Subject: New 63 A cable plug for outdoor power distribution

Hello,

We hire out power distribution for building sites and open-air events. We need our own five-pin 63 A, 400 V industrial plug, sold without cable, for our customers' fitters to wire. We expect 30,000 a year and want an ex-works cost below €14.

It must fit watertight IEC 60309-2 sockets, earth at 6h. That fixes the shroud at 69.5 mm outside, at least 61.5 mm inside and 67 mm deep. Four 8 mm pins and a 10 mm earth pin sit 72° apart on a 36.5 mm circle and end just inside the mouth. The earth lines up with an outside key 8 mm wide. The sockets are drawn tight on two ramps, round a body 85 mm across, within a quarter turn. Stiff sockets take up to 275 N to plug or unplug.

The cables are rubber-sheathed, with five cores of 6 to 16 mm² and a sheath of 17.5 to 34 mm. The plug must hold any of them against a 120 N pull. Plugged in and wired, it must meet IP67, as it will lie in puddles and mud. Plastic that holds live parts must be self-extinguishing.

Fitters carry a screwdriver and a knife and nothing else. They need good access to the terminals, and nobody should be able to open the plug by hand. It must not be possible to put it back together with the earth in the wrong place.

It has to go in our crate pockets, so keep it under 290 mm long and 125 mm across. People carry several at once; please stay below 850 g.

Production will be at our sister firm, a plastics and rubber moulder with a small turning shop. Its lathe works with one turning tool, it has no two-material moulding, and assembly is by hand.

Regards,
Purchasing

# The design

**What the socket and the cable decide**

The socket fixes the front 67 mm. The free choices are the terminals, the closure, the cable entry and the way the plug is drawn onto the ramps.

- Plugging: 275 N over five pins is 55 N each, both ways.
- Current: an 8 mm pin finished at 7.95 mm has 49.6 mm², so 63 A is 1.27 A/mm².
- Cable: the entry must close by (34 − 17.5)/2 = 8.25 mm a side and hold 120 N.
- Water must be stopped at the socket face, the housing joint and the cable.

**Options weighed**

| Question | Option | Result |
|---|---|---|
| Contact carrier | Separate plate in the shroud | One more mould and one more piece to fix by hand |
| | **Floor of the front housing** | Chosen for cost; no joint round the carrier |
| Housing joint | Three screws in columns | 90,000 screws a year to drive, and uneven squeeze on the seal |
| | **Large thread and one lock screw** | Even squeeze; one screw locks it |
| Handle | Die-cast aluminium | With the same walls, about 115 cm³, some 180 g more than nylon, so about 910 g in all; it would also need earthing |
| | **Nylon** | 730 g in all; nothing outside to earth |
| Cable entry | One plain rubber ring | To close from 34.5 to 17.5 mm in a 49.4 mm pocket it must lose about 41% of its length |
| | **Cut-to-size lip and separate jaws** | The seal needn't grip, the jaws needn't seal |
| Pins | Shank pressed into a terminal block | Saves brass, but adds a joint in the current path |
| | **One piece from hexagon bar** | About 61 g of chips from each phase pin's shank, sold back as scrap |

**Terminals set the girth**

Each pin ends in a 28 mm hexagon barrel with a 7 mm bore and two radial M5 × 10 screws. Open, the screws reach 18.25 + 3.5 + 10 + 3 = 34.75 mm from the axis. Round them come the handle's bore (36.3 mm at the nose), the closing thread (40.5), the front housing's rim (43.25), the flange (50.5) and the ring's ribs (56.5). The plug is thus 113 mm across. M5 × 16 screws would push all this out by 6 mm, to the full 125 mm.

The phase barrel leaves 3 mm of thread. At 2 Nm a screw presses with about 2/(0.2 × 0.005) = 2,000 N, which is 42 MPa over a cylinder 5 mm across and 3 mm long. Brass C360 carries that: its shear strength is about 200 MPa.

**Trapping the pins, with earth in its place**

Pins load from behind. Withdrawal pulls the barrel's shoulder onto the carrier; insertion pushes its end onto a terminal cover, held by one central 4.2 × 16 screw. About 10 mm of full thread sits in the post: 275 N over π × 4.2 × 10 mm² is 2 MPa. Six ribs in the handle stand 0.3 mm behind the cover as a backstop.

Phase hexagons are 13 mm across flats, earth 14 mm. A phase chamber narrows from 13.9 mm at its mouth to 13.2 mm, so the earth barrel jams in it and the cover fits one way only. The 10 mm shank won't enter a phase hole either.

The pins float, to find their sleeves. With 0.1 mm a side at the carrier's face and at the barrel's end, 37 mm apart, the tip moves about 0.45 mm.

Neighbouring pins are 21.45 mm apart. Less the corner radii of 7.5 and 8.1 mm and the play, at least 5.6 mm remains, with the cover's walls in between.

**Drawing the plug into the socket**

A loose ring carries two inward lugs, 87.5 mm apart. It slides 18.5 mm forward, its lugs pass the socket's gaps, and turning it pulls its rear lip against the flange. Two notches in the flange let the lugs through at assembly. The handle then keeps the ring on. A 3 mm EPDM gasket seals on the socket's rim. Without two-material moulding it is a separate piece, stretched 2% into a groove.

**Closing with a screwdriver only**

The handle screws in on an 81 × 3 mm thread, with about 10 mm engaged. Its nose squeezes a 2.5 mm O-ring to 2 mm, or 20%. Thirty slots in the housing's rim lie 12° apart, so the fitter eases the handle back at most 0.1 mm to the next slot, which leaves 16%. He then drives a blunt screw 3 mm into it. The gland's 4 Nm is 97 N at 41.3 mm radius, about 14 MPa on the 2.25 × 3 mm of screw in the slot.

With the handle off and the ring forward, all ten terminal screws stand clear of the rim.

**Gripping 17.5 to 34 mm**

The seal's lip has a 16 mm bore and grooves at 19.5, 23, 26, 29 and 32 mm, where the fitter cuts it. Behind it a twelve-jaw collet opens to 34.5 mm. The nut's cone gains 14.25 mm of radius in 17 mm. Of 14 mm travel, up to 2 mm squeezes the seal; the other 12 mm brings the cone in by about 10 mm a side. A radial screw locks the nut. Sheaths under 21 mm are first packed out with a split rubber sleeve, 3 mm thick and 25 mm long, which lies under the jaws.

The length limit leaves room for the cores: 93 mm from terminal cover to seal, at 258 mm overall.

**Pieces, materials and processes**

| Piece | Material | Process | What it asks of the shape |
|---|---|---|---|
| Front housing | PA6 V0 | Injection moulding, slides, unscrewing sleeve | Draft; flange cored from behind |
| Handle | PA6 V0 | Injection moulding, split cavity, two cores | Bore narrows from both ends to the seal's seat |
| Terminal cover | PA6 V0 | Injection moulding, open and shut | Chambers and slots open to one end |
| Bayonet ring | PA6 | Injection moulding | Windows in the lip behind the lugs |
| Gland nut | PA6 | Injection moulding, unscrewing core | Ribs along the pull |
| Collet, thrust ring | PA6 | Injection moulding | Stepped teeth that leave the core; no seam on the seal's face |
| Pins | Brass C360, nickel | Turning, drilling, tapping, plating | One tool reaches the whole shank |
| Cable seal | EPDM | Compression moulding | Shallow grooves on both faces |
| Packing sleeve, loose in the box | EPDM | Compression moulding | Split along one side |
| Face gasket | EPDM | Die cutting | One thickness |
| Label | PET | Die cutting | Round corners |

Bought: ten slotted M5 × 10 terminal screws with rounded tips, cover screw, slotted stainless lock screw and nut screw, O-ring.

**Order of assembly**

1. Load the pins from behind; start their screws.
2. Fit the terminal cover and its screw.
3. Lay in the O-ring; stretch the gasket over the shroud.
4. Pass the ring over the flange from behind.
5. Screw the handle home, ease it to a slot, drive the lock screw.
6. Insert seal, thrust ring and collet; run the nut on loosely and start its screw.
7. Stick on the label.
8. Put the packing sleeve in the box with the plug.

**Check against the brief**

- **Socket sizes:** met but for one corner. The shroud is 69.5 mm on its bands, 69.2 mm at the mouth through draft and 68.6 mm in the relieved waist; inside it is 67 mm deep and 61.5 mm at the floor, apart from a 0.8 mm radius in the corner, which must be checked against the socket's insert and cut back if it touches. The key is 8 mm wide over its front 2.5 mm, in line with the earth. The pins end 1.5 mm inside the mouth. Pins are 7.95 and 9.95 mm, nominally on the 36.5 mm circle, with the float above.
- **Ramps, quarter turn:** the lugs clear the socket's 85 mm body. Turn and gasket squeeze depend on the socket; to be tested.
- **275 N:** to be tested. The cover screw's thread carries only 2 MPa, but the cover's bending needs a test.
- **Cores of 6 to 16 mm²:** the 7 mm bore takes them, as a bare flexible 16 mm² core is at most 6.3 mm thick; clamping to be tested at both ends of the range.
- **63 A, 400 V:** a pin's shank loses about 0.4 W. I expect 4 W in all; temperature rise and insulation to be tested.
- **Sheath of 17.5 to 34 mm:** met, the thinnest with the sleeve named in the next point; the tightest hard opening is 34.5 mm, and the jaws close far enough for 17.5.
- **120 N pull:** to be tested. I estimate at least 280 N of jaw force, which at a friction of 0.5 holds 140 N. On the thinnest cable alone the nut would be at its stop, with nothing left to tighten, and its lock screw would catch only the edge of the tail's thread. The split sleeve's 3 mm a side spares the nut about 3 × 12/10 = 3.6 mm of travel, which leaves it room to tighten and puts the 3 mm screw on full thread. A 21 mm sheath spares it 1.75 × 12/10 = 2.1 mm by itself, more than half the screw's width. The sleeve is one more moulding, packed loose and so not in the model, and its hold has to be tested.
- **IP67:** to be tested, wired and locked in a socket. A badly cut lip will leak, and a seal cut for thick cable can't go back to thin. Both cases need a new seal, so spares must be on offer.
- **Self-extinguishing plastic:** met; housing, cover and handle are V0.
- **Screwdriver and knife only:** met for the tools, with the clamping to be tested. Lock, nut and terminal screws have slotted heads, so one flat blade of 0.8 × 4 mm turns them all; cross heads would take tips of sizes 1 and 2. The terminal screws have smooth, rounded tips to clamp bare strands, where sharp-edged ones would need ferrules crimped on beforehand. This is to be tested on 6 and 16 mm².
- **Terminal access, earth in place:** met. The nearest screw heads clear the rim by 0.75 mm, and the 9.95 mm earth shank can't enter the 8.15 mm phase holes.
- **No opening by hand:** once driven, the lock screw holds the handle and the nut screw the gland nut; a hard twist against each is to be tested.
- **Size:** met, 258 × 113 mm against 290 × 125. **Mass:** met, 730 g against 850; the packing sleeve adds 6 g.
- **30,000 a year:** moulds and dies suit it; the lathe's time for 150,000 pins is to be planned.
- **€14:** not costed; brass, lathe time, moulds and hand assembly must be added up before release. The integral carrier and single lock screw serve it, while the one-piece pins cost extra brass.

Other trade-offs: only gasket preload and ramp friction hold the ring, and there is no return spring. The collet's keyways leave about 1 mm of wall under the tail's thread. Both stay open until tested: a ring that works loose needs a catch, a tail that cracks at the gland's 4 Nm needs shallower keyways and collet keys.

design.py (build123d, millimetres) builds the pieces and their assembly, and ends with product, the parts list, where each made piece names the folder of its shop programs. Its other words: bodies: what moves as one, the first standing still; joins: how the copies of a body hold; joints: a tree, each at 0 in the pose drawn; after: joints that move first; flexible: thin and springy; stops: copies that meet at the end of a range; order: each copy with the way it comes from, and how far; show: about six seconds of the product at work; stands: false if it is held, hung or bolted down; comes_out: pulls right out; bends: pressed aside as the other moves; yearly: how many are made in a year; spec: the ratings, loads, sizes and flows of such a product; turn: leaves its place by turning; tools: tool points with their payload.

FILE: design.py
"""CEE cable plug, 63 A, 400 V, 3P+N+E, 6h, IP67.

Pieces are drawn along z with key and earth at +x; z points toward the cable, but for the cover and the radial screws.
"""
from math import ceil, cos, degrees, radians, sin, tan

from build123d import *


DRAFT = 0.6
SLOPE = tan(radians(DRAFT))
WALL = 3
PLAY = 0.3
OUTWARD = (Align.MIN, Align.CENTER)

# Mating face: IEC 60309-2, 63 A, five poles, earth at 6h
POLES, PIN_CIRCLE_R = 5, 36.5 / 2
PHASE_D, EARTH_D, PIN_AT = 8, 10, 1.5
SHROUD_R, SHROUD_L = 69.5 / 2, 67
MOUTH_R, FLOOR_R = 63.5 / 2, 61.5 / 2
PIN_UNDER = 0.05  # off the diameter, so that the plated pin is not over size
TIP_FLAT, TIP_L = 0.6, 0.4  # of the pin's diameter
KEY_W, KEY_T, KEY_R = 8, 2.5, 40.5

# Front housing, gasket and label
WAIST_R, WAIST_AT, COLLAR_AT = 34.3, 15.5, 58.5
KEY_WEB = 2.4  # backs the key as far as the waist
FLANGE_R, FLANGE_T = 50.5, 10
NOTCH_TURN, NOTCH_W, NOTCH_FLARE = -28, 29, 36
FLANGE_RIM, POCKET_PITCH, POCKET_ARC = 2.2, 44, 41.5  # the flange is cored from behind
SOCKET_R, BODY_THREAD_R, PITCH = 43.25, 40.5, 3  # the handle screws in here
BOSS_H, TAB_W, TAB_T, TAB_H = 6, 6, 1.8, 3  # seats of the barrels, each with a tab against a flat
POST_R, POST_H, PILOT_D = 4.5, 15, 3.3  # takes the cover screw
O_RING_BORE, O_RING_CORD, O_RING_GAP = 72, 2.5, 2  # 50 Shore A, greased; it lies on the inner wall, where water presses it
THREAD_DEPTH, GROOVE_W = 1.4, 3.1  # shallow closure threads; the O-ring lies inside their root
GASKET_R, GASKET_T = 41.75, 3
GASKET_BORE_R = 33.6  # stretched 2% into its groove
LABEL_AT, LABEL_L, LABEL_W, LABEL_T, LABEL_CORNER = 20.5, 30, 20, 0.2, 2

# Terminals
PHASE_AF, EARTH_AF, BARREL_L = 13, 14, 28  # hexagon barrels; the larger earth lets the cover on one way only
BARREL_CHAMFER, PIN_PLAY = 0.3, 0.2
CORE_D, CORE_DEPTH, CORE_POINT, CORE_CHAMFER = 7, 20, 2.1, 0.6
TERMINAL_D, TERMINAL_L, TERMINAL_PITCH, TERMINAL_TIP_D = 5, 10, 0.8, 3.8
TERMINALS_FROM_END = (5, 15)
POLE_SIZES = [(EARTH_D, EARTH_AF)] + [(PHASE_D, PHASE_AF)] * (POLES - 1)

# Terminal cover
COVER_R, COVER_T, COVER_WALL, CHEEK_R = 35.4, 2.5, 2, 33.2
SLOT_W, ENTRY_LAND, WELL_R = 10, 1.5, 4.3
COVER_SCREW_D, COVER_SCREW_L = 4.2, 16

# Bayonet ring, for a watertight IEC 60309-2 socket
RING_L, RING_BORE_R, RING_FRONT_R, RING_BACK_R = 33, 52, 55, 54.3
RING_BAND_R, RING_BAND_L = 55.8, 4.5
RIBS, RING_RIB_R, RING_RIB_W = 12, 56.5, (3.8, 2.8)
LUG_R, LUG_T, LUG_ARC, LUG_BLEND = 43.75, 4.5, 28, 1
LUG_POCKET_R, LUG_POCKET_ARC, LUG_POCKET_TURN, LUG_POCKET_DEPTH = (45.6, 49.6), 10, 6.7, 2
LEAD_IN_L, LEAD_IN_H = 8, 1.7  # on the back of each lug
LIP_R = SOCKET_R + PLAY

# Handle, from its nose
NOSE_L, NOSE_BORE_R = 11.5, 36.3
CREST_AT, RAMP_L, RAMP_H, GUIDE_W = 12.3, 2.5, 1.2, 2  # lead the ring's lip over the shoulder
STOP_AT, STOP_R = 26.5, 46  # keeps the ring on
BACK_RIBS, BACK_RIB_R, BACK_RIB_END, BACK_RIB_W = 6, 32.5, 72, (1.5, 2.3)  # stand behind the terminal cover
GRIP_R, CONE_AT, NECK_AT, TAIL_AT, TAIL_L = 39.5, 52.5, 96.5, 133.5, 21
NECK_R, NECK_END_R, TAIL_COLLAR_R = 28.8, 27.7, 29.7
GLAND_THREAD_R, TAIL_BORE_R, TAIL_CHAMFER = 32, 28, 1

# Housing lock: a screw through the handle's shoulder enters the nearest slot of the front housing's rim
LOCK_D, LOCK_L, LOCK_PITCH, LOCK_HEAD_D, LOCK_PILOT_D = 2.9, 25, 1.1, 5.6, 2.3
LOCK_R, LOCK_TURN, LOCK_REACH, LOCK_BOSS_R = 41.3, 270, 3, 3.4
LOCK_SLOTS, LOCK_SLOT_W, LOCK_SLOT_L = 30, 3.4, 3.5  # a slot to each 0.1 of the thread's travel

# Gland nut
NUT_L, NUT_BODY_L, NUT_FRONT_R, NUT_BACK_R = 52.5, 42, 34.8, 34.2
NUT_BAND_R, NUT_BAND_L, NUT_MOUTH_R, NUT_EDGE = 36.8, 5.5, 33.2, 1.2
NUT_RIB_R, NUT_RIB_ROUND, NUT_RIB_L, NUT_FIN_R, NUT_FIN_W = 36.2, 5, 44.5, 29.8, 3
NUT_CONE_AT, NUT_CONE_L, NUT_HOLE_R = 34, 17, 17.75
NUT_END_R, NUT_TROUGH = 20.5, 2.5  # the back is cored round the cone
RUN_OUT_TURN, RUN_OUT_ARC, RUN_OUT_AT = 40, 60, 0.6  # the thread's first turn ends in the mouth; drawn to its major diameter only
NUT_SCREW_D, NUT_SCREW_L, NUT_SCREW_PITCH, NUT_SCREW_AT, NUT_BOSS_R = 3, 8, 1.35, 18, 38  # locks the nut on the tail

# Cable seal, thrust ring and collet, for cable of 17.5 to 34
SEAL_L, SEAL_RIM_R, SEAT_R = 8, 20.6, 19.5  # 40 Shore A; the nut squeezes the rim's length by 15%
SEAL_BEAD_H, SEAL_BEAD_W = 1, 2.4  # round the rim; it seals in the pocket even with the nut loose
SEAL_BORES = (16, 19.5, 23, 26, 29, 32)  # cut out to the largest that is 1 or more under the cable; the lip dishes and grips by its stretch
SEAL_LIP_T, SEAL_WEB, SEAL_GROOVE_W = 3, 1.5, 0.8
THRUST_ENTRY, THRUST_STROKE, THRUST_FLANGE_T, THRUST_SPIGOT_L = 1, 2, 2, 2.5  # its flange stops the squeeze at 25%
FINGERS, FINGER_T, FINGER_GAP, COLLET_BASE, FLEX_L = 12, 1.2, (5, 6.5), 3, 10
COLLET_L, JAW_W, JAW_LEAD_IN = 40, (2.4, 3), 30
CLAW_R, CLAW_AT, TEETH, TOOTH_PITCH, TOOTH_H = 17.25, 36, 3, 2, 0.4  # open, the jaws pass 34.5; they close to 15
COLLET_KEYS, COLLET_KEY_R, COLLET_KEY_W = 6, 29, 3.5  # keep the nut from turning the collet

# Places along the plug, from the mouth
FLOOR_BACK = SHROUD_L + WALL
BARREL_AT = FLOOR_BACK + BOSS_H
PIN_L = BARREL_AT + BARREL_L - PIN_AT
COVER_BACK = PIN_AT + PIN_L + PLAY + COVER_T
HANDLE_AT = FLOOR_BACK + O_RING_GAP
SOCKET_END = HANDLE_AT + NOSE_L
RING_AT = HANDLE_AT + STOP_AT - RING_L
RING_TRAVEL = RING_AT + RING_L - WALL - SHROUD_L - FLANGE_T
NUT_AT = HANDLE_AT + TAIL_AT
LOCK_AT = SOCKET_END - LOCK_REACH + LOCK_L
THRUST_AT = NUT_AT + WALL - THRUST_ENTRY
SEAL_AT = THRUST_AT - SEAL_L
COLLET_AT = THRUST_AT + THRUST_ENTRY + THRUST_STROKE + THRUST_FLANGE_T
POCKET_R = NECK_END_R - WALL
COLLET_R = TAIL_BORE_R - PLAY
KNUCKLE_R = COLLET_R - 0.4
CONE_SLOPE = NUT_CONE_L / (GLAND_THREAD_R - NUT_HOLE_R)
FINGER_L = NUT_AT + NUT_CONE_AT + (GLAND_THREAD_R - KNUCKLE_R) * CONE_SLOPE - COLLET_AT
FINGER_END = FINGER_L + FINGER_T / 2 * CONE_SLOPE
LABEL_ARC = degrees(LABEL_L / (WAIST_R + LABEL_T / 2))
GROOVE_R = BODY_THREAD_R - THREAD_DEPTH
GUIDE_R = SOCKET_R - (SOCKET_END - SHROUD_L) * SLOPE

KEY_TURN, NUT_TURN = 24, 5


def section(*corners):
    """A face in the XZ plane through (r, z) corners; a third number rounds that corner."""
    with BuildSketch(Plane.XZ) as face:
        Polygon(*[corner[:2] for corner in corners], align=None)
        for r, z, *radius in corners:
            if radius:
                fillet(face.vertices().sort_by_distance((r, z, 0))[0], *radius)
    return face.sketch


def sectors(inner_r, outer_r, arc, turns):
    """Sectors of a ring, one centred on each of the turns."""
    reach = outer_r + 1
    half = reach * tan(radians(arc / 2))
    with BuildSketch() as faces:
        for turn in turns:
            Polygon((0, 0), (reach, -half), (reach, half), align=None, rotation=turn)
        Circle(outer_r, mode=Mode.INTERSECT)
        Circle(inner_r, mode=Mode.SUBTRACT)
    return faces.sketch


def forward(z):
    """The plane at z that faces the mouth."""
    return Plane((0, 0, z), x_dir=(1, 0, 0), z_dir=(0, 0, -1))


def hexagon(across_flats):
    """With a flat toward +x."""
    return RegularPolygon(across_flats / 2, 6, major_radius=False, rotation=30)


def make_front_housing():
    gasket_at, flange_back = SHROUD_L - GASKET_T, SHROUD_L + FLANGE_T
    spigot_r, groove_top = GROOVE_R - GROOVE_W, HANDLE_AT - PLAY
    notch_x = (SOCKET_R**2 - NOTCH_W**2 / 4) ** 0.5
    with BuildPart() as housing:
        # flange, notched for the ring's lugs
        with BuildSketch(Plane.XY.offset(SHROUD_L)):
            Circle(FLANGE_R)
            with PolarLocations(notch_x, 2, NOTCH_TURN):
                Trapezoid(NOTCH_W * (1 + tan(radians(NOTCH_FLARE))), NOTCH_W, 90 - NOTCH_FLARE, rotation=90, mode=Mode.SUBTRACT)
        extrude(amount=FLANGE_T, taper=DRAFT)
        with BuildSketch(forward(flange_back)):
            turns = [side - NOTCH_TURN + k * POCKET_PITCH for side in (90, 270) for k in (-1, 0, 1)]
            add(sectors(SOCKET_R - 1, FLANGE_R - FLANGE_RIM, POCKET_ARC, turns))
        extrude(amount=FLANGE_T - WALL, taper=DRAFT, mode=Mode.SUBTRACT)
        # shroud with the gasket's groove, floor and threaded socket
        revolve(section((0, SHROUD_L), (FLOOR_R, SHROUD_L, 0.8), (MOUTH_R, 0, 0.5), (SHROUD_R - WAIST_AT * SLOPE, 0, 0.8),
                        (SHROUD_R, WAIST_AT), (WAIST_R, WAIST_AT + 0.5), (WAIST_R, COLLAR_AT - 0.5), (SHROUD_R, COLLAR_AT),
                        (SHROUD_R, gasket_at), (WAIST_R, gasket_at), (WAIST_R, SHROUD_L), (SOCKET_R, SHROUD_L),
                        (GUIDE_R, SOCKET_END, 1), (0, SOCKET_END)))
        revolve(section((0, FLOOR_BACK), (spigot_r - 2, FLOOR_BACK, 0.5), (spigot_r - 1.8, BARREL_AT), (spigot_r - 0.2, BARREL_AT),
                        (spigot_r, FLOOR_BACK), (GROOVE_R, FLOOR_BACK), (GROOVE_R, groove_top), (BODY_THREAD_R, groove_top),
                        (BODY_THREAD_R, SOCKET_END), (0, SOCKET_END)), mode=Mode.SUBTRACT)
        # key
        for width, length in ((KEY_W, KEY_T), (KEY_WEB, WAIST_AT)):
            with BuildSketch(forward(length)):
                with Locations((MOUTH_R, 0)):
                    SlotOverall(2 * (KEY_R - MOUTH_R), width)
                Circle(MOUTH_R + 1, mode=Mode.SUBTRACT)
            extrude(amount=length, taper=DRAFT)
        # contact carrier
        for place, (d, across_flats) in zip(PolarLocations(PIN_CIRCLE_R, POLES), POLE_SIZES):
            with BuildSketch(Pos(Z=FLOOR_BACK) * place):
                Circle(across_flats / 2)
                Rectangle(across_flats / 2 + TAB_T, TAB_W, align=OUTWARD)
            extrude(amount=BOSS_H + TAB_H, taper=DRAFT)
            with BuildSketch(Pos(Z=BARREL_AT) * place):
                Rectangle(across_flats + PIN_PLAY, across_flats)
            extrude(amount=TAB_H, mode=Mode.SUBTRACT)
            with Locations(Pos(Z=BARREL_AT) * place):
                Hole((d - PIN_UNDER + PIN_PLAY) / 2, BOSS_H + WALL)
        with BuildSketch(Plane.XY.offset(FLOOR_BACK)):
            Circle(POST_R)
        extrude(amount=POST_H, taper=DRAFT)
        with Locations((0, 0, FLOOR_BACK + POST_H)):
            Hole(PILOT_D / 2, POST_H)
        # slots for the lock screw
        with BuildSketch(Plane.XY.offset(SOCKET_END)), PolarLocations(LOCK_R, LOCK_SLOTS, LOCK_TURN):
            Rectangle(2 * WALL, LOCK_SLOT_W)
        extrude(amount=-LOCK_SLOT_L, taper=DRAFT, mode=Mode.SUBTRACT)
    return housing.part


def pin(d, across_flats):
    """A contact pin with a rounded, flat-ended nose, and a pillar terminal for bare cores of 6 to 16 mm2."""
    shoulder, face_r = PIN_L - BARREL_L, across_flats / 2 - BARREL_CHAMFER
    with BuildPart() as contact:
        with BuildSketch(Plane.XY.offset(shoulder)):
            hexagon(across_flats)
        extrude(amount=BARREL_L)
        revolve(section((0, shoulder), (face_r, shoulder), (face_r + 2, shoulder + 2), (face_r + 2, PIN_L - 2), (face_r, PIN_L), (0, PIN_L)),
                mode=Mode.INTERSECT)
        with BuildSketch(Plane.XZ):
            with BuildLine():
                nose = RadiusArc((TIP_FLAT * d / 2, 0), (d / 2, TIP_L * d), -d / 2)
                Polyline(nose @ 1, (d / 2, shoulder), (0, shoulder), (0, 0), nose @ 0)
            make_face()
        revolve()
        with Locations((0, 0, PIN_L)):
            CounterSinkHole(CORE_D / 2, CORE_D / 2 + CORE_CHAMFER, CORE_DEPTH, 90)
        with Locations((0, 0, PIN_L - CORE_DEPTH - CORE_POINT / 2)):
            Cone(0, CORE_D / 2, CORE_POINT, mode=Mode.SUBTRACT)
        with BuildSketch(Plane.YZ):
            with Locations([(0, PIN_L - back) for back in TERMINALS_FROM_END]):
                Circle(TERMINAL_D / 2)
        extrude(amount=across_flats, mode=Mode.SUBTRACT)
    return contact.part


def make_phase_pin():
    """For the three phases and the neutral."""
    return pin(PHASE_D - PIN_UNDER, PHASE_AF)


def make_earth_pin():
    return pin(EARTH_D - PIN_UNDER, EARTH_AF)


def make_terminal_cover():
    """Lies on its back: five hexagon chambers, each with a walled slot for the screw heads and a web to the central well."""
    height, well_depth = COVER_BACK - FLOOR_BACK, COVER_BACK - FLOOR_BACK - POST_H
    spread = (height - COVER_T) * SLOPE
    with BuildPart() as cover:
        revolve(section((WELL_R + spread, 0, 1), (COVER_R - 0.1, 0, 0.5), (COVER_R, COVER_T), (WELL_R + spread + COVER_WALL, COVER_T, 0.5),
                        (WELL_R + COVER_WALL, well_depth, 1), (COVER_SCREW_D / 2 + 0.2, well_depth),
                        (COVER_SCREW_D / 2 + 0.2, well_depth - COVER_T), (WELL_R, well_depth - COVER_T)))
        with BuildSketch(Plane.XY.offset(COVER_T)), PolarLocations(WELL_R + 1, POLES):
            Rectangle(PIN_CIRCLE_R / 2, COVER_WALL, align=OUTWARD)
        extrude(amount=well_depth - COVER_T - 1.5, taper=DRAFT)
        for place, (_, across_flats) in zip(PolarLocations(PIN_CIRCLE_R, POLES), POLE_SIZES):
            with BuildSketch(Pos(Z=COVER_T) * place):
                hexagon(across_flats + PIN_PLAY + 2 * COVER_WALL)
                Rectangle(CHEEK_R - PIN_CIRCLE_R, SLOT_W + 2 * COVER_WALL, align=OUTWARD)
            extrude(amount=height - COVER_T, taper=DRAFT)
            with BuildSketch(place * forward(height).location):
                hexagon(across_flats + PIN_PLAY + 2 * spread)
                Rectangle(COVER_R, SLOT_W + 2 * spread, align=OUTWARD)
            extrude(amount=height - COVER_T, taper=DRAFT, mode=Mode.SUBTRACT)
            with Locations(place * forward(0).location):
                CounterSinkHole(across_flats / 2 - ENTRY_LAND, across_flats / 2 - ENTRY_LAND + 1, COVER_T, 90)
    return cover.part


def make_face_gasket():
    with BuildPart() as gasket:
        with BuildSketch():
            Circle(GASKET_R)
            Circle(GASKET_BORE_R, mode=Mode.SUBTRACT)
        extrude(amount=GASKET_T)
    return gasket.part


def lug_windows():
    """The room behind each lug, which runs out through the ring's lip."""
    spread = (RING_L - LUG_T) * SLOPE
    with BuildPart() as windows:
        with BuildSketch(forward(RING_L)):
            add(sectors(LUG_R - 1, RING_BORE_R + spread, LUG_ARC + 4, (0, 180)))
        extrude(amount=RING_L - LUG_T + LEAD_IN_H, taper=DRAFT)
        add(lug_back(), mode=Mode.SUBTRACT)
    return windows.part


def lug_back():
    """A bar across the ring with the lugs' section: a lead-in at each end, for the socket's ramps."""
    half = RING_BORE_R * sin(radians(LUG_ARC / 2 + 3))
    with BuildPart() as bar:
        with BuildSketch(Plane.YZ):
            Polygon((-half, 0), (half, 0), (half, LUG_T - LEAD_IN_H), (half - LEAD_IN_L, LUG_T),
                    (LEAD_IN_L - half, LUG_T), (-half, LUG_T - LEAD_IN_H), align=None)
        extrude(amount=RING_RIB_R, both=True)
    return bar.part


def make_bayonet_ring():
    lip_at = RING_L - WALL
    with BuildPart() as rib:
        for z, width in zip((0, RING_L), RING_RIB_W):
            with BuildSketch(Plane.XY.offset(z)), Locations((RING_RIB_R - z * SLOPE - WALL, 0)):
                RectangleRounded(2 * WALL, width, 0.5)
        loft()
    with BuildPart() as lugs:
        extrude(sectors(LUG_R, RING_BORE_R + 1, LUG_ARC, (0, 180)), LUG_T)
        add(lug_back(), mode=Mode.INTERSECT)
        turns = [side + way * LUG_POCKET_TURN for side in (0, 180) for way in (-1, 1)]
        with BuildSketch() as pockets:
            add(sectors(*LUG_POCKET_R, LUG_POCKET_ARC, turns))
            fillet(pockets.vertices(), 0.6)
        extrude(amount=LUG_POCKET_DEPTH, taper=2, mode=Mode.SUBTRACT)
    with BuildPart() as ring:
        revolve(section((0, 0), (RING_BAND_R, 0), (RING_BAND_R - 0.1, RING_BAND_L), (RING_FRONT_R, RING_BAND_L),
                        (RING_BACK_R, RING_L, WALL), (0, RING_L)))
        with PolarLocations(0, RIBS):
            add(rib.part)
        revolve(section((0, 0), (RING_BORE_R, 0), (RING_BORE_R - 0.6, lip_at, 0.5), (LIP_R + 0.05, lip_at),
                        (LIP_R, RING_L), (0, RING_L)), mode=Mode.SUBTRACT)
        add(lugs.part)
        fillet([edge for edge in ring.edges(Select.NEW) if abs((edge % 0.5).Z) > 0.9], LUG_BLEND)
        add(lug_windows(), mode=Mode.SUBTRACT)
    return ring.part


def lock_bore():
    """The lock screw's pilot hole, and the way to it for head and screwdriver."""
    with BuildPart() as bore:
        with BuildSketch(Plane.XY.offset(LOCK_AT - HANDLE_AT)), PolarLocations(LOCK_R, 1, LOCK_TURN):
            Circle(LOCK_PILOT_D / 2)
        extrude(amount=HANDLE_AT + STOP_AT - LOCK_AT)
        with BuildSketch(Plane.XY.offset(LOCK_AT - HANDLE_AT)), PolarLocations(LOCK_R, 1, LOCK_TURN):
            Circle(LOCK_HEAD_D / 2 + PLAY)
        extrude(amount=TAIL_AT + TAIL_L, taper=-DRAFT)
    return bore.part


def make_handle():
    end, step, seat = TAIL_AT + TAIL_L, TAIL_AT + WALL, SEAL_AT - HANDLE_AT
    with BuildPart() as back_rib:
        with BuildSketch(Plane.XY.offset(COVER_BACK + PLAY - HANDLE_AT)), Locations((BACK_RIB_R, 0)):
            Rectangle(GRIP_R - BACK_RIB_R - 0.5, BACK_RIB_W[0], align=OUTWARD)
        with BuildSketch(Plane.XY.offset(BACK_RIB_END)), Locations((BACK_RIB_R - 0.4, 0)):
            Rectangle(2, BACK_RIB_W[1], align=OUTWARD)
        loft()
    with BuildPart() as handle:
        revolve(section((NOSE_BORE_R, 0), (GROOVE_R - 0.2, 0), (BODY_THREAD_R, THREAD_DEPTH), (BODY_THREAD_R, NOSE_L),
                        (GUIDE_R - 0.4, NOSE_L), (GUIDE_R, CREST_AT), (GUIDE_R - RAMP_H, CREST_AT + RAMP_L), (GRIP_R, CREST_AT + RAMP_L + 0.2),
                        (GRIP_R, STOP_AT - 0.25), (STOP_R, STOP_AT + 0.2), (STOP_R, STOP_AT + 2.2, 0.5), (GRIP_R, STOP_AT + 2.5, 0.5),
                        (GRIP_R, CONE_AT, 10), (NECK_R, NECK_AT, 40), (NECK_END_R, TAIL_AT, 0.5),
                        (TAIL_COLLAR_R, TAIL_AT, 0.8), (TAIL_COLLAR_R, step - 1), (GLAND_THREAD_R, step + 1),
                        (GLAND_THREAD_R, end - TAIL_CHAMFER), (GLAND_THREAD_R - TAIL_CHAMFER, end),
                        (TAIL_BORE_R + TAIL_L * SLOPE, end, 0.5), (TAIL_BORE_R, step), (POCKET_R, step, 0.5), (POCKET_R - SEAL_L * SLOPE, seat),
                        (SEAT_R, seat), (SEAT_R + 0.5, seat - 2, 0.5), (POCKET_R + 0.3, seat - WALL, 0.8),
                        (NECK_R - 2.6, NECK_AT, 40), (NOSE_BORE_R - 0.6, CONE_AT + WALL, 10)))
        with PolarLocations(0, BACK_RIBS):
            add(back_rib.part)
        # keyways for the collet
        with BuildSketch(forward(end)), PolarLocations(COLLET_KEY_R + 0.5 - WALL, COLLET_KEYS):
            Rectangle(WALL, COLLET_KEY_W + 1, align=OUTWARD)
        extrude(amount=end - step, taper=DRAFT, mode=Mode.SUBTRACT)
        # ribs that guide the ring
        for turn in (90, 180, 270):
            with Locations(Rot(Z=LOCK_TURN + turn) * Pos(GUIDE_R - 0.1, 0, CREST_AT)):
                Box(GUIDE_R - GRIP_R + 1, GUIDE_W, STOP_AT - NOSE_L, align=(Align.MAX, Align.CENTER, Align.MIN))
        # the fourth guide is a channel that backs the lock screw, with its boss behind it
        side = Plane.YZ.rotated((0, 0, LOCK_TURN))
        with BuildSketch(side.offset(GRIP_R - 1)), Locations((0, CREST_AT)):
            Rectangle(LOCK_SLOT_W + 2 * GUIDE_W, STOP_AT - NOSE_L, align=(Align.CENTER, Align.MIN))
        extrude(amount=GUIDE_R - GRIP_R + 0.8, taper=DRAFT)
        with BuildSketch(side.offset(STOP_R)), Locations((0, NOSE_L - LOCK_SLOT_L)):
            Rectangle(LOCK_SLOT_W, STOP_AT + 0.4 - NOSE_L + LOCK_SLOT_L, align=(Align.CENTER, Align.MIN))
        extrude(amount=GRIP_R + 0.1 - STOP_R, taper=DRAFT, mode=Mode.SUBTRACT)
        with BuildSketch(Plane.XY.offset(STOP_AT + 1)), PolarLocations(LOCK_R, 1, LOCK_TURN):
            Circle(LOCK_BOSS_R)
            Trapezoid(2 * LOCK_BOSS_R + 0.5, WALL, 85, rotation=-90, align=(Align.CENTER, Align.MAX))
        extrude(amount=LOCK_AT - HANDLE_AT - STOP_AT - 1)
        add(lock_bore(), mode=Mode.SUBTRACT)
    return handle.part


def make_gland_nut():
    trough = NUT_BODY_L - NUT_TROUGH
    with BuildPart() as rib:
        with BuildSketch(Plane.XY.offset(NUT_BAND_L / 2)), Locations((NUT_RIB_R - NUT_RIB_ROUND, 0)):
            Circle(NUT_RIB_ROUND)
        extrude(amount=NUT_RIB_L - NUT_BAND_L / 2, taper=1)
        fillet(rib.edges().sort_by(Axis.Z)[-1], 2)
    with BuildPart() as fin:
        with BuildSketch(Plane.XY.offset(NUT_CONE_AT)), Locations(((NUT_FIN_R + NUT_HOLE_R + 1) / 2, 0)):
            SlotOverall(NUT_FIN_R - NUT_HOLE_R - 1, NUT_FIN_W)
        extrude(amount=NUT_L - NUT_CONE_AT, taper=DRAFT)
        fillet(fin.edges().group_by(Axis.Z)[-1], 0.8)
    with BuildPart() as nut:
        revolve(section((0, 0), (NUT_BAND_R, 0, NUT_EDGE), (NUT_BAND_R - 0.1, NUT_BAND_L, NUT_EDGE), (NUT_FRONT_R, NUT_BAND_L),
                        (NUT_BACK_R, NUT_BODY_L, NUT_EDGE), (NUT_FIN_R, NUT_BODY_L), (NUT_FIN_R, NUT_L), (0, NUT_L)))
        with PolarLocations(0, RIBS):
            add(rib.part)
        revolve(section((NUT_END_R, NUT_L), (GLAND_THREAD_R - 1, trough), (GLAND_THREAD_R, trough), (GLAND_THREAD_R + 0.5, NUT_L)), mode=Mode.SUBTRACT)
        with PolarLocations(0, RIBS):
            add(fin.part)
        revolve(section((0, 0), (NUT_MOUTH_R, 0), (NUT_MOUTH_R - 0.1, WALL), (GLAND_THREAD_R, WALL + 1), (GLAND_THREAD_R, NUT_CONE_AT),
                        (NUT_HOLE_R, NUT_CONE_AT + NUT_CONE_L), (NUT_HOLE_R + 0.5, NUT_L), (0, NUT_L)), mode=Mode.SUBTRACT)
        # run-out of the thread
        extrude(Pos(Z=RUN_OUT_AT) * sectors(GLAND_THREAD_R + 0.05, NUT_FRONT_R - 1, RUN_OUT_ARC, [RUN_OUT_TURN]), WALL + 1)
        # boss for the nut screw
        with BuildSketch(Plane.YZ.offset(NUT_MOUTH_R)), Locations((0, NUT_SCREW_AT)):
            Circle(NUT_SCREW_D + 0.2)
        extrude(amount=NUT_BOSS_R - NUT_MOUTH_R, taper=1)
        with Locations(Plane.YZ.offset(NUT_BOSS_R)), Locations((0, NUT_SCREW_AT)):
            Hole(0.4 * NUT_SCREW_D, NUT_SCREW_L)
    return nut.part


def make_cable_seal():
    """A rim that the thrust ring squeezes, round a lip with a cutting groove at each further bore. It fits either way round."""
    outer_r, front, back = POCKET_R - 0.1, (SEAL_L - SEAL_LIP_T) / 2, (SEAL_L + SEAL_LIP_T) / 2
    groove = (SEAL_LIP_T - SEAL_WEB) / 2
    with BuildPart() as seal:
        revolve(section((SEAL_RIM_R, 0, 0.5), (outer_r, 0, 0.5), (outer_r, (SEAL_L - SEAL_BEAD_W) / 2), (outer_r + SEAL_BEAD_H, SEAL_L / 2, 0.8),
                        (outer_r, (SEAL_L + SEAL_BEAD_W) / 2), (outer_r, SEAL_L, 0.5), (SEAL_RIM_R, SEAL_L, 0.5), (SEAL_RIM_R, back, 0.8),
                        (SEAL_BORES[0] / 2, back, 1), (SEAL_BORES[0] / 2, front, 1), (SEAL_RIM_R, front, 0.8)))
        for bore in SEAL_BORES[1:]:
            for z, depth in ((front, groove), (back, -groove)):
                revolve(section(((bore - SEAL_GROOVE_W) / 2, z), ((bore + SEAL_GROOVE_W) / 2, z), (bore / 2, z + depth)), mode=Mode.SUBTRACT)
    return seal.part


def make_thrust_ring():
    """Passes the nut's thrust from the collet to the seal's rim; its spigot backs the collet's keys."""
    nose_r, spigot_r = POCKET_R - PLAY, COLLET_R - FINGER_T - 0.2
    front, back = THRUST_ENTRY + THRUST_STROKE, COLLET_AT - THRUST_AT
    with BuildPart() as ring:
        revolve(section((SEAT_R, 0, 0.5), (nose_r - 0.05, 0), (nose_r, front), (COLLET_R - 0.05, front), (COLLET_R, back), (spigot_r, back),
                        (spigot_r - 0.1, back + THRUST_SPIGOT_L, 0.5), (spigot_r - 1.2, back + THRUST_SPIGOT_L), (nose_r - 2, front, 2),
                        (SEAT_R + 0.1, 1.5, 0.8)))
    return ring.part


def jaw_back():
    """The corners of a jaw from its last tooth over the lead-in to the finger's tip."""
    mouth_r = CLAW_R + (COLLET_L - CLAW_AT) * tan(radians(JAW_LEAD_IN))
    return [(CLAW_R, CLAW_AT), (mouth_r, COLLET_L), (mouth_r + 1, COLLET_L), (KNUCKLE_R - FINGER_T / 2, FINGER_L - 0.5)]


def make_collet():
    """Fingers that flex at their roots only: from there each is a deep toothed jaw, which the nut's cone presses straight onto the sheath."""
    root, tip = (width / 2 for width in FINGER_GAP)
    thin, thick = (width / 2 for width in JAW_W)
    jaw_at, wall_r = COLLET_BASE + FLEX_L, KNUCKLE_R - FINGER_T / 2
    teeth = [(CLAW_R + step * TOOTH_H, CLAW_AT - n * TOOTH_PITCH) for n in reversed(range(TEETH)) for step in (n + 1, n)]
    with BuildPart() as gap:
        with BuildSketch(Plane.YZ) as outline:
            Polygon((-root, COLLET_BASE), (root, COLLET_BASE), (tip, COLLET_L), (-tip, COLLET_L), align=None)
            fillet(outline.vertices().group_by(Axis.Y)[0], 1)
        extrude(amount=TAIL_BORE_R)
    with BuildPart() as jaw:
        revolve(section((wall_r, jaw_at), *teeth[:-1], *jaw_back()))
        with BuildSketch(Plane.YZ):
            Polygon((-thin, jaw_at), (thin, jaw_at), (thick, COLLET_L), (-thick, COLLET_L), align=None)
        extrude(amount=TAIL_BORE_R, mode=Mode.INTERSECT)
    with BuildPart() as collet:
        revolve(section((COLLET_R - FINGER_T, 0), (COLLET_R, 0), (KNUCKLE_R, FINGER_L, 1.5), (wall_r, FINGER_END), (KNUCKLE_R - FINGER_T, FINGER_END)))
        with BuildSketch(), PolarLocations(wall_r, COLLET_KEYS):
            Rectangle(COLLET_KEY_R - wall_r, COLLET_KEY_W, align=OUTWARD)
        extrude(amount=COLLET_BASE, taper=DRAFT)
        with PolarLocations(0, FINGERS):
            add(gap.part, mode=Mode.SUBTRACT)
        with PolarLocations(0, FINGERS, 180 / FINGERS):
            add(jaw.part)
    return collet.part


def make_label():
    with BuildPart() as label:
        with BuildSketch():
            add(sectors(WAIST_R, WAIST_R + LABEL_T, LABEL_ARC, [LABEL_ARC / 2]))
        extrude(amount=LABEL_W)
        with BuildSketch(Plane.YZ.rotated((0, 0, LABEL_ARC / 2))), Locations((0, LABEL_W / 2)):
            RectangleRounded(2 * (WAIST_R + LABEL_T) * sin(radians(LABEL_ARC / 2)), LABEL_W, LABEL_CORNER)
        extrude(amount=SHROUD_R, mode=Mode.INTERSECT)
    return label.part


def make_housing_seal():
    with BuildPart() as o_ring:
        Torus((O_RING_BORE + O_RING_CORD) / 2, O_RING_CORD / 2)
    return o_ring.part


def pan_screw(d, length, head_d, head_h, tip_d, tip_l, tip_round=(), cross=False):
    """Slotted for the fitter's flat blade, 0.8 by 4, unless it has a cross recess."""
    recess_l, recess_w, taper = (0.9 * d, 0.25 * d, 5) if cross else (2 * head_d, 0.3 * d, 0)
    with BuildPart() as screw:
        revolve(section((0, -length), (tip_d / 2, -length, *tip_round), (d / 2, tip_l - length), (d / 2, 0), (head_d / 2, 0),
                        (head_d / 2, head_h, head_h / 2), (0, head_h)))
        for turn in (0, 90) if cross else (0,):
            with BuildSketch(forward(head_h)):
                Rectangle(recess_l, recess_w, rotation=turn)
            extrude(amount=0.6 * head_h, taper=taper, mode=Mode.SUBTRACT)
    return screw.part


def make_terminal_screw():
    """Its smooth, rounded tip clamps bare strands."""
    return pan_screw(TERMINAL_D, TERMINAL_L, head_d=9.5, head_h=3, tip_d=TERMINAL_TIP_D, tip_l=0.6, tip_round=(1.5,))


def make_cover_screw():
    return pan_screw(COVER_SCREW_D, COVER_SCREW_L, head_d=8, head_h=3.5, tip_d=0.8, tip_l=3.4, cross=True)


def make_lock_screw():
    """Four turns back free the handle; the screw stays in it."""
    return pan_screw(LOCK_D, LOCK_L, head_d=LOCK_HEAD_D, head_h=1.8, tip_d=2.1, tip_l=LOCK_PITCH)


def make_nut_screw():
    return pan_screw(NUT_SCREW_D, NUT_SCREW_L, head_d=5.7, head_h=2.5, tip_d=0.6, tip_l=2.4)


def at(along, turn=KEY_TURN):
    """A place on the plug's axis, which lies along x."""
    return Location(Plane((along, 0, RING_RIB_R), x_dir=(0, 1, 0), z_dir=(1, 0, 0))) * Rot(Z=turn)


def radial(turn):
    return [0, cos(radians(turn)), sin(radians(turn))]


def thread(male, r, start, end):
    # a closure thread of THREAD_DEPTH, listed by diameter and pitch alone and drawn plain
    return {"male": male, "d": 2 * r, "pitch": PITCH, "from": [0, 0, start], "to": [0, 0, end]}


def tapped(across_flats):
    return [{"male": False, "d": TERMINAL_D, "pitch": TERMINAL_PITCH, "from": [across_flats / 2, 0, PIN_L - back], "to": [CORE_D / 2, 0, PIN_L - back]}
            for back in TERMINALS_FROM_END]


def screw_joint(name, on, moves, place, pitch, ends, **words):
    return {"name": name, "type": "screw", "on": on, "moves": moves, "at": place.position, "axis": -place.z_axis.direction,
            "pitch": pitch, "range": ends, "comes_out": True, **words}


POLE_TURNS = [KEY_TURN + pole * 360 / POLES for pole in range(POLES)]
HEAD_R = PIN_CIRCLE_R + CORE_D / 2 + TERMINAL_L  # the screws stand open, ready for the cores, their heads between the cover's cheeks
TERMINALS = [at(PIN_AT + PIN_L - back, turn) * Pos(X=HEAD_R) * Rot(Y=90) for turn in POLE_TURNS for back in TERMINALS_FROM_END]
LOCK = at(LOCK_AT, KEY_TURN + LOCK_TURN) * Pos(X=LOCK_R)
NUT_SCREW = at(NUT_AT + NUT_SCREW_AT, NUT_TURN) * Pos(X=GLAND_THREAD_R + NUT_SCREW_PITCH / 2 + NUT_SCREW_L) * Rot(Y=90)  # half a turn open

if __name__ == "__main__":
    phase_pin, terminal_screw = make_phase_pin(), make_terminal_screw()
    assembly = Compound(children=[
        at(0) * make_front_housing(),  # Front housing-1
        at(PIN_AT) * Pos(X=PIN_CIRCLE_R) * make_earth_pin(),  # Earth pin-1
        *[at(PIN_AT, turn) * Pos(X=PIN_CIRCLE_R) * phase_pin for turn in POLE_TURNS[1:]],  # Phase pin
        *[place * terminal_screw for place in TERMINALS],  # Terminal screw
        at(COVER_BACK) * Rot(X=180) * make_terminal_cover(),  # Terminal cover-1
        at(FLOOR_BACK + POST_H + COVER_T) * make_cover_screw(),  # Cover screw-1
        at(FLOOR_BACK + O_RING_GAP / 2) * make_housing_seal(),  # Housing seal-1
        at(SHROUD_L - GASKET_T) * make_face_gasket(),  # Face gasket-1
        at(RING_AT, 0) * make_bayonet_ring(),  # Bayonet ring-1
        at(HANDLE_AT) * make_handle(),  # Handle-1
        LOCK * make_lock_screw(),  # Lock screw-1
        at(SEAL_AT) * make_cable_seal(),  # Cable seal-1
        at(THRUST_AT) * make_thrust_ring(),  # Thrust ring-1
        at(COLLET_AT) * make_collet(),  # Collet-1
        at(NUT_AT, NUT_TURN) * make_gland_nut(),  # Gland nut-1
        NUT_SCREW * make_nut_screw(),  # Nut screw-1
        at(LABEL_AT, KEY_TURN + 90 - LABEL_ARC / 2) * make_label(),  # Label-1
    ])

BACK, FRONT, ON_AXIS = [1, 0, 0], [-1, 0, 0], [0, 0, RING_RIB_R]
PINS = ["Earth pin-1", *[f"Phase pin-{n}" for n in range(1, POLES)]]
SCREWS = dict(enumerate(TERMINALS, 1))
NUT_TIGHT = 360 * (NUT_CONE_AT - TAIL_L + TAIL_CHAMFER) / PITCH
NUT_OFF = -360 * (TAIL_L - WALL) / PITCH
SCREW_TIGHT = 360 * (CORE_D + (CORE_D**2 - TERMINAL_TIP_D**2) ** 0.5) / 2 / TERMINAL_PITCH  # with no core in, the tip just clears the far wall
SCREW_OFF = -360 * ceil((EARTH_AF - CORE_D) / 2 / TERMINAL_PITCH)
HANDLE_OFF = -360 * ceil((COVER_BACK - HANDLE_AT) / PITCH)
LOCK_OFF = -360 * LOCK_L / LOCK_PITCH
NUT_SCREW_OFF = 180 - 360 * (NUT_BOSS_R - GLAND_THREAD_R) / NUT_SCREW_PITCH
MATING_N = 275
UNLOCKED = {"housing lock": -360 * LOCK_SLOT_L / LOCK_PITCH}
OPENED = {**UNLOCKED, "bayonet.slide": RING_TRAVEL, "housing": HANDLE_OFF}

product = {
    "name": "CEE industrial plug, 5-pin, 63 A",
    "yearly": 30000,
    "pieces": {
        "Front housing": {"folder": "front_housing", "material": "PA6 V0", "finish": "#c4262b plastic",
                          "threads": [thread(False, BODY_THREAD_R, SOCKET_END, HANDLE_AT)]},
        "Earth pin": {"folder": "earth_pin", "material": "brass C360", "finish": "nickel", "threads": tapped(EARTH_AF)},
        "Phase pin": {"folder": "phase_pin", "material": "brass C360", "finish": "nickel", "threads": tapped(PHASE_AF)},
        "Terminal cover": {"folder": "terminal_cover", "material": "PA6 V0", "finish": "#adadb8 plastic"},
        "Face gasket": {"folder": "face_gasket", "material": "rubber EPDM", "finish": "black rubber"},
        "Bayonet ring": {"folder": "bayonet_ring", "material": "PA6", "finish": "#adadb8 plastic"},
        "Handle": {"folder": "handle", "material": "PA6 V0", "finish": "#adadb8 plastic",
                   "threads": [thread(True, BODY_THREAD_R, THREAD_DEPTH, NOSE_L),
                               thread(True, GLAND_THREAD_R, TAIL_AT + TAIL_L, TAIL_AT + WALL + 1)]},
        "Cable seal": {"folder": "cable_seal", "material": "rubber EPDM", "finish": "black rubber"},
        "Thrust ring": {"folder": "thrust_ring", "material": "PA6", "finish": "#adadb8 plastic"},
        "Collet": {"folder": "collet", "material": "PA6", "finish": "#adadb8 plastic", "flexible": True},  # only its fingers' roots bend
        "Gland nut": {"folder": "gland_nut", "material": "PA6", "finish": "#adadb8 plastic",
                      "threads": [thread(False, GLAND_THREAD_R, WALL + 1, NUT_CONE_AT)]},
        "Label": {"folder": "label", "material": "PET", "finish": "#c9c9d2 plastic"},
        "Terminal screw": {"bought": f"slotted pan-head screw M{TERMINAL_D}x{TERMINAL_L} 8.8, smooth rounded tip", "material": "bolt steel 23MnB4", "finish": "zinc steel",
                           "threads": [{"male": True, "d": TERMINAL_D, "pitch": TERMINAL_PITCH, "from": [0, 0, 0], "to": [0, 0, -TERMINAL_L]}]},
        "Cover screw": {"bought": f"TAPPING {COVER_SCREW_D}x{COVER_SCREW_L}"},
        "Lock screw": {"bought": f"blunt slotted tapping screw ISO 1481 ST{LOCK_D}x{LOCK_L}-F A2", "material": "stainless steel 304", "finish": "stainless steel",
                       "threads": [{"male": True, "d": LOCK_D, "pitch": -LOCK_PITCH, "from": [0, 0, 0], "to": [0, 0, -LOCK_L]}]},
        "Nut screw": {"bought": f"slotted tapping screw {NUT_SCREW_D}x{NUT_SCREW_L} A2", "material": "stainless steel 304", "finish": "stainless steel",
                      "threads": [{"male": True, "d": NUT_SCREW_D, "pitch": -NUT_SCREW_PITCH, "from": [0, 0, 0], "to": [0, 0, -NUT_SCREW_L]}]},
        "Housing seal": {"bought": f"ORING {O_RING_BORE}x{O_RING_CORD}"},
    },
    # the pins float by a few tenths in carrier and cover
    "bodies": {"plug": ["Front housing-1"], "ring": ["Bayonet ring-1"],
               "handle": ["Handle-1", "Cable seal-1"], "collet": ["Thrust ring-1", "Collet-1"], "lock screw": ["Lock screw-1"],
               "nut": ["Gland nut-1"], "nut screw": ["Nut screw-1"], **{f"screw {n}": [f"Terminal screw-{n}"] for n in SCREWS}},
    "joins": [["Label-1", "Front housing-1", "glue"]],
    "joints": [
        # the ring turns without end once its lugs have left the notches; the socket's ramps and the gasket stop and hold it
        {"name": "bayonet", "type": "turn-slide", "on": "plug", "moves": "ring", "at": ON_AXIS, "axis": FRONT,
         "range": {"slide": [0, RING_TRAVEL], "turn": [-180, 180]}, "after": {"bayonet.slide": RING_TRAVEL}},
        {"name": "housing", "type": "screw", "on": "plug", "moves": "handle", "at": ON_AXIS, "axis": FRONT,
         "pitch": PITCH, "range": [HANDLE_OFF, 0], "comes_out": True, "after": UNLOCKED},
        screw_joint("housing lock", "handle", "lock screw", LOCK, LOCK_PITCH, [LOCK_OFF, 0]),
        {"name": "gland", "type": "screw", "on": "handle", "moves": "nut", "at": ON_AXIS, "axis": FRONT,
         "pitch": PITCH, "range": [NUT_OFF, NUT_TIGHT], "comes_out": True},
        {"name": "thrust", "type": "slide", "on": "handle", "moves": "collet", "at": ON_AXIS, "axis": FRONT, "range": [0, THRUST_STROKE]},
        # from where it meets the tail, the point is driven on into the thread
        screw_joint("gland lock", "nut", "nut screw", NUT_SCREW, NUT_SCREW_PITCH, [NUT_SCREW_OFF, 180]),
        *[screw_joint(f"terminal {n}", "plug", f"screw {n}", place, TERMINAL_PITCH, [SCREW_OFF, SCREW_TIGHT], after=OPENED) for n, place in SCREWS.items()],
    ],
    "stops": [{"joint": "bayonet.slide", "at": 0, "between": ["Bayonet ring-1", "Handle-1"]},
              {"joint": "bayonet.slide", "at": RING_TRAVEL, "between": ["Bayonet ring-1", "Front housing-1"]},
              {"joint": "housing", "at": 0, "between": ["Handle-1", "Front housing-1"]},
              {"joint": "housing lock", "at": 0, "between": ["Lock screw-1", "Handle-1"]},
              {"joint": "thrust", "at": 0, "between": ["Collet-1", "Gland nut-1"]},
              {"joint": "thrust", "at": THRUST_STROKE, "between": ["Thrust ring-1", "Handle-1"]},
              {"joint": "gland lock", "at": 180, "between": ["Nut screw-1", "Handle-1"]},
              {"joint": "gland", "at": NUT_TIGHT, "between": ["Gland nut-1", "Handle-1"]}],  # a cable ends the travel sooner
    "bends": [["Collet-1", "Gland nut-1"]],  # the cone also pushes collet and thrust ring onto the cable seal
    "order": [
        {"put": ["Front housing-1"]},
        {"put": PINS, "from": BACK, "travel": 90},
        *[{"put": [f"Terminal screw-{n}"], "from": place.z_axis.direction, "travel": 35} for n, place in SCREWS.items()],
        {"put": ["Terminal cover-1"], "from": BACK, "travel": 40},
        {"put": ["Cover screw-1"], "from": BACK, "travel": 40},
        {"put": ["Housing seal-1"], "from": BACK, "travel": 45},
        {"put": ["Face gasket-1"], "from": FRONT, "travel": 70},  # stretched over the key
        {"put": ["Bayonet ring-1"], "from": BACK, "travel": 50},
        {"put": ["Handle-1"], "from": BACK, "travel": 40},  # screwed home, then eased back to the nearest slot
        {"put": ["Lock screw-1"], "from": BACK, "travel": 60},
        {"put": ["Cable seal-1"], "from": BACK, "travel": 35},
        {"put": ["Thrust ring-1"], "from": BACK, "travel": 30},
        {"put": ["Collet-1"], "from": BACK, "travel": 30},
        {"put": ["Gland nut-1"], "from": BACK, "travel": 50},  # screwed on loosely
        {"put": ["Nut screw-1"], "from": radial(NUT_TURN), "travel": 15},
        {"put": ["Label-1"], "from": radial(KEY_TURN + 90), "travel": 30},
    ],
    "show": [{"move": {"gland": 720, "thrust": THRUST_STROKE / 2}, "seconds": 2},
             {"move": {"bayonet.slide": RING_TRAVEL}, "seconds": 0.8},
             {"move": {"bayonet.turn": 90}, "seconds": 1.2},
             {"move": {"bayonet.turn": 0}, "seconds": 1.2},
             {"move": {"bayonet.slide": 0}, "seconds": 0.8}],
    "stands": False,
    "spec": {"mates": [["Front housing-1", "CEE 63 5 plug"]],
             "swap": {"pull": BACK, "grip": "Handle-1", "release": "bayonet", "live": False, "tools": False},
             # IP67 only when wired and locked in its socket; 10 kA behind a 63 A fuse
             "volts": 400, "amps": 63, "hz": 50, "ka": 10, "watts_lost": 4, "ip": 67, "grams": 730, "size": [258, 113, 113],
             "loads": [*[{"on": name, "newtons": MATING_N / POLES, "way": BACK} for name in PINS],
                       {"on": "Handle-1", "newtons": MATING_N, "way": BACK},
                       {"on": "Collet-1", "newtons": 120, "way": BACK},
                       {"joint": "housing", "newton_metres": 2.5}, {"joint": "gland", "newton_metres": 4}, {"joint": "terminal 1", "newton_metres": 2}]},
}
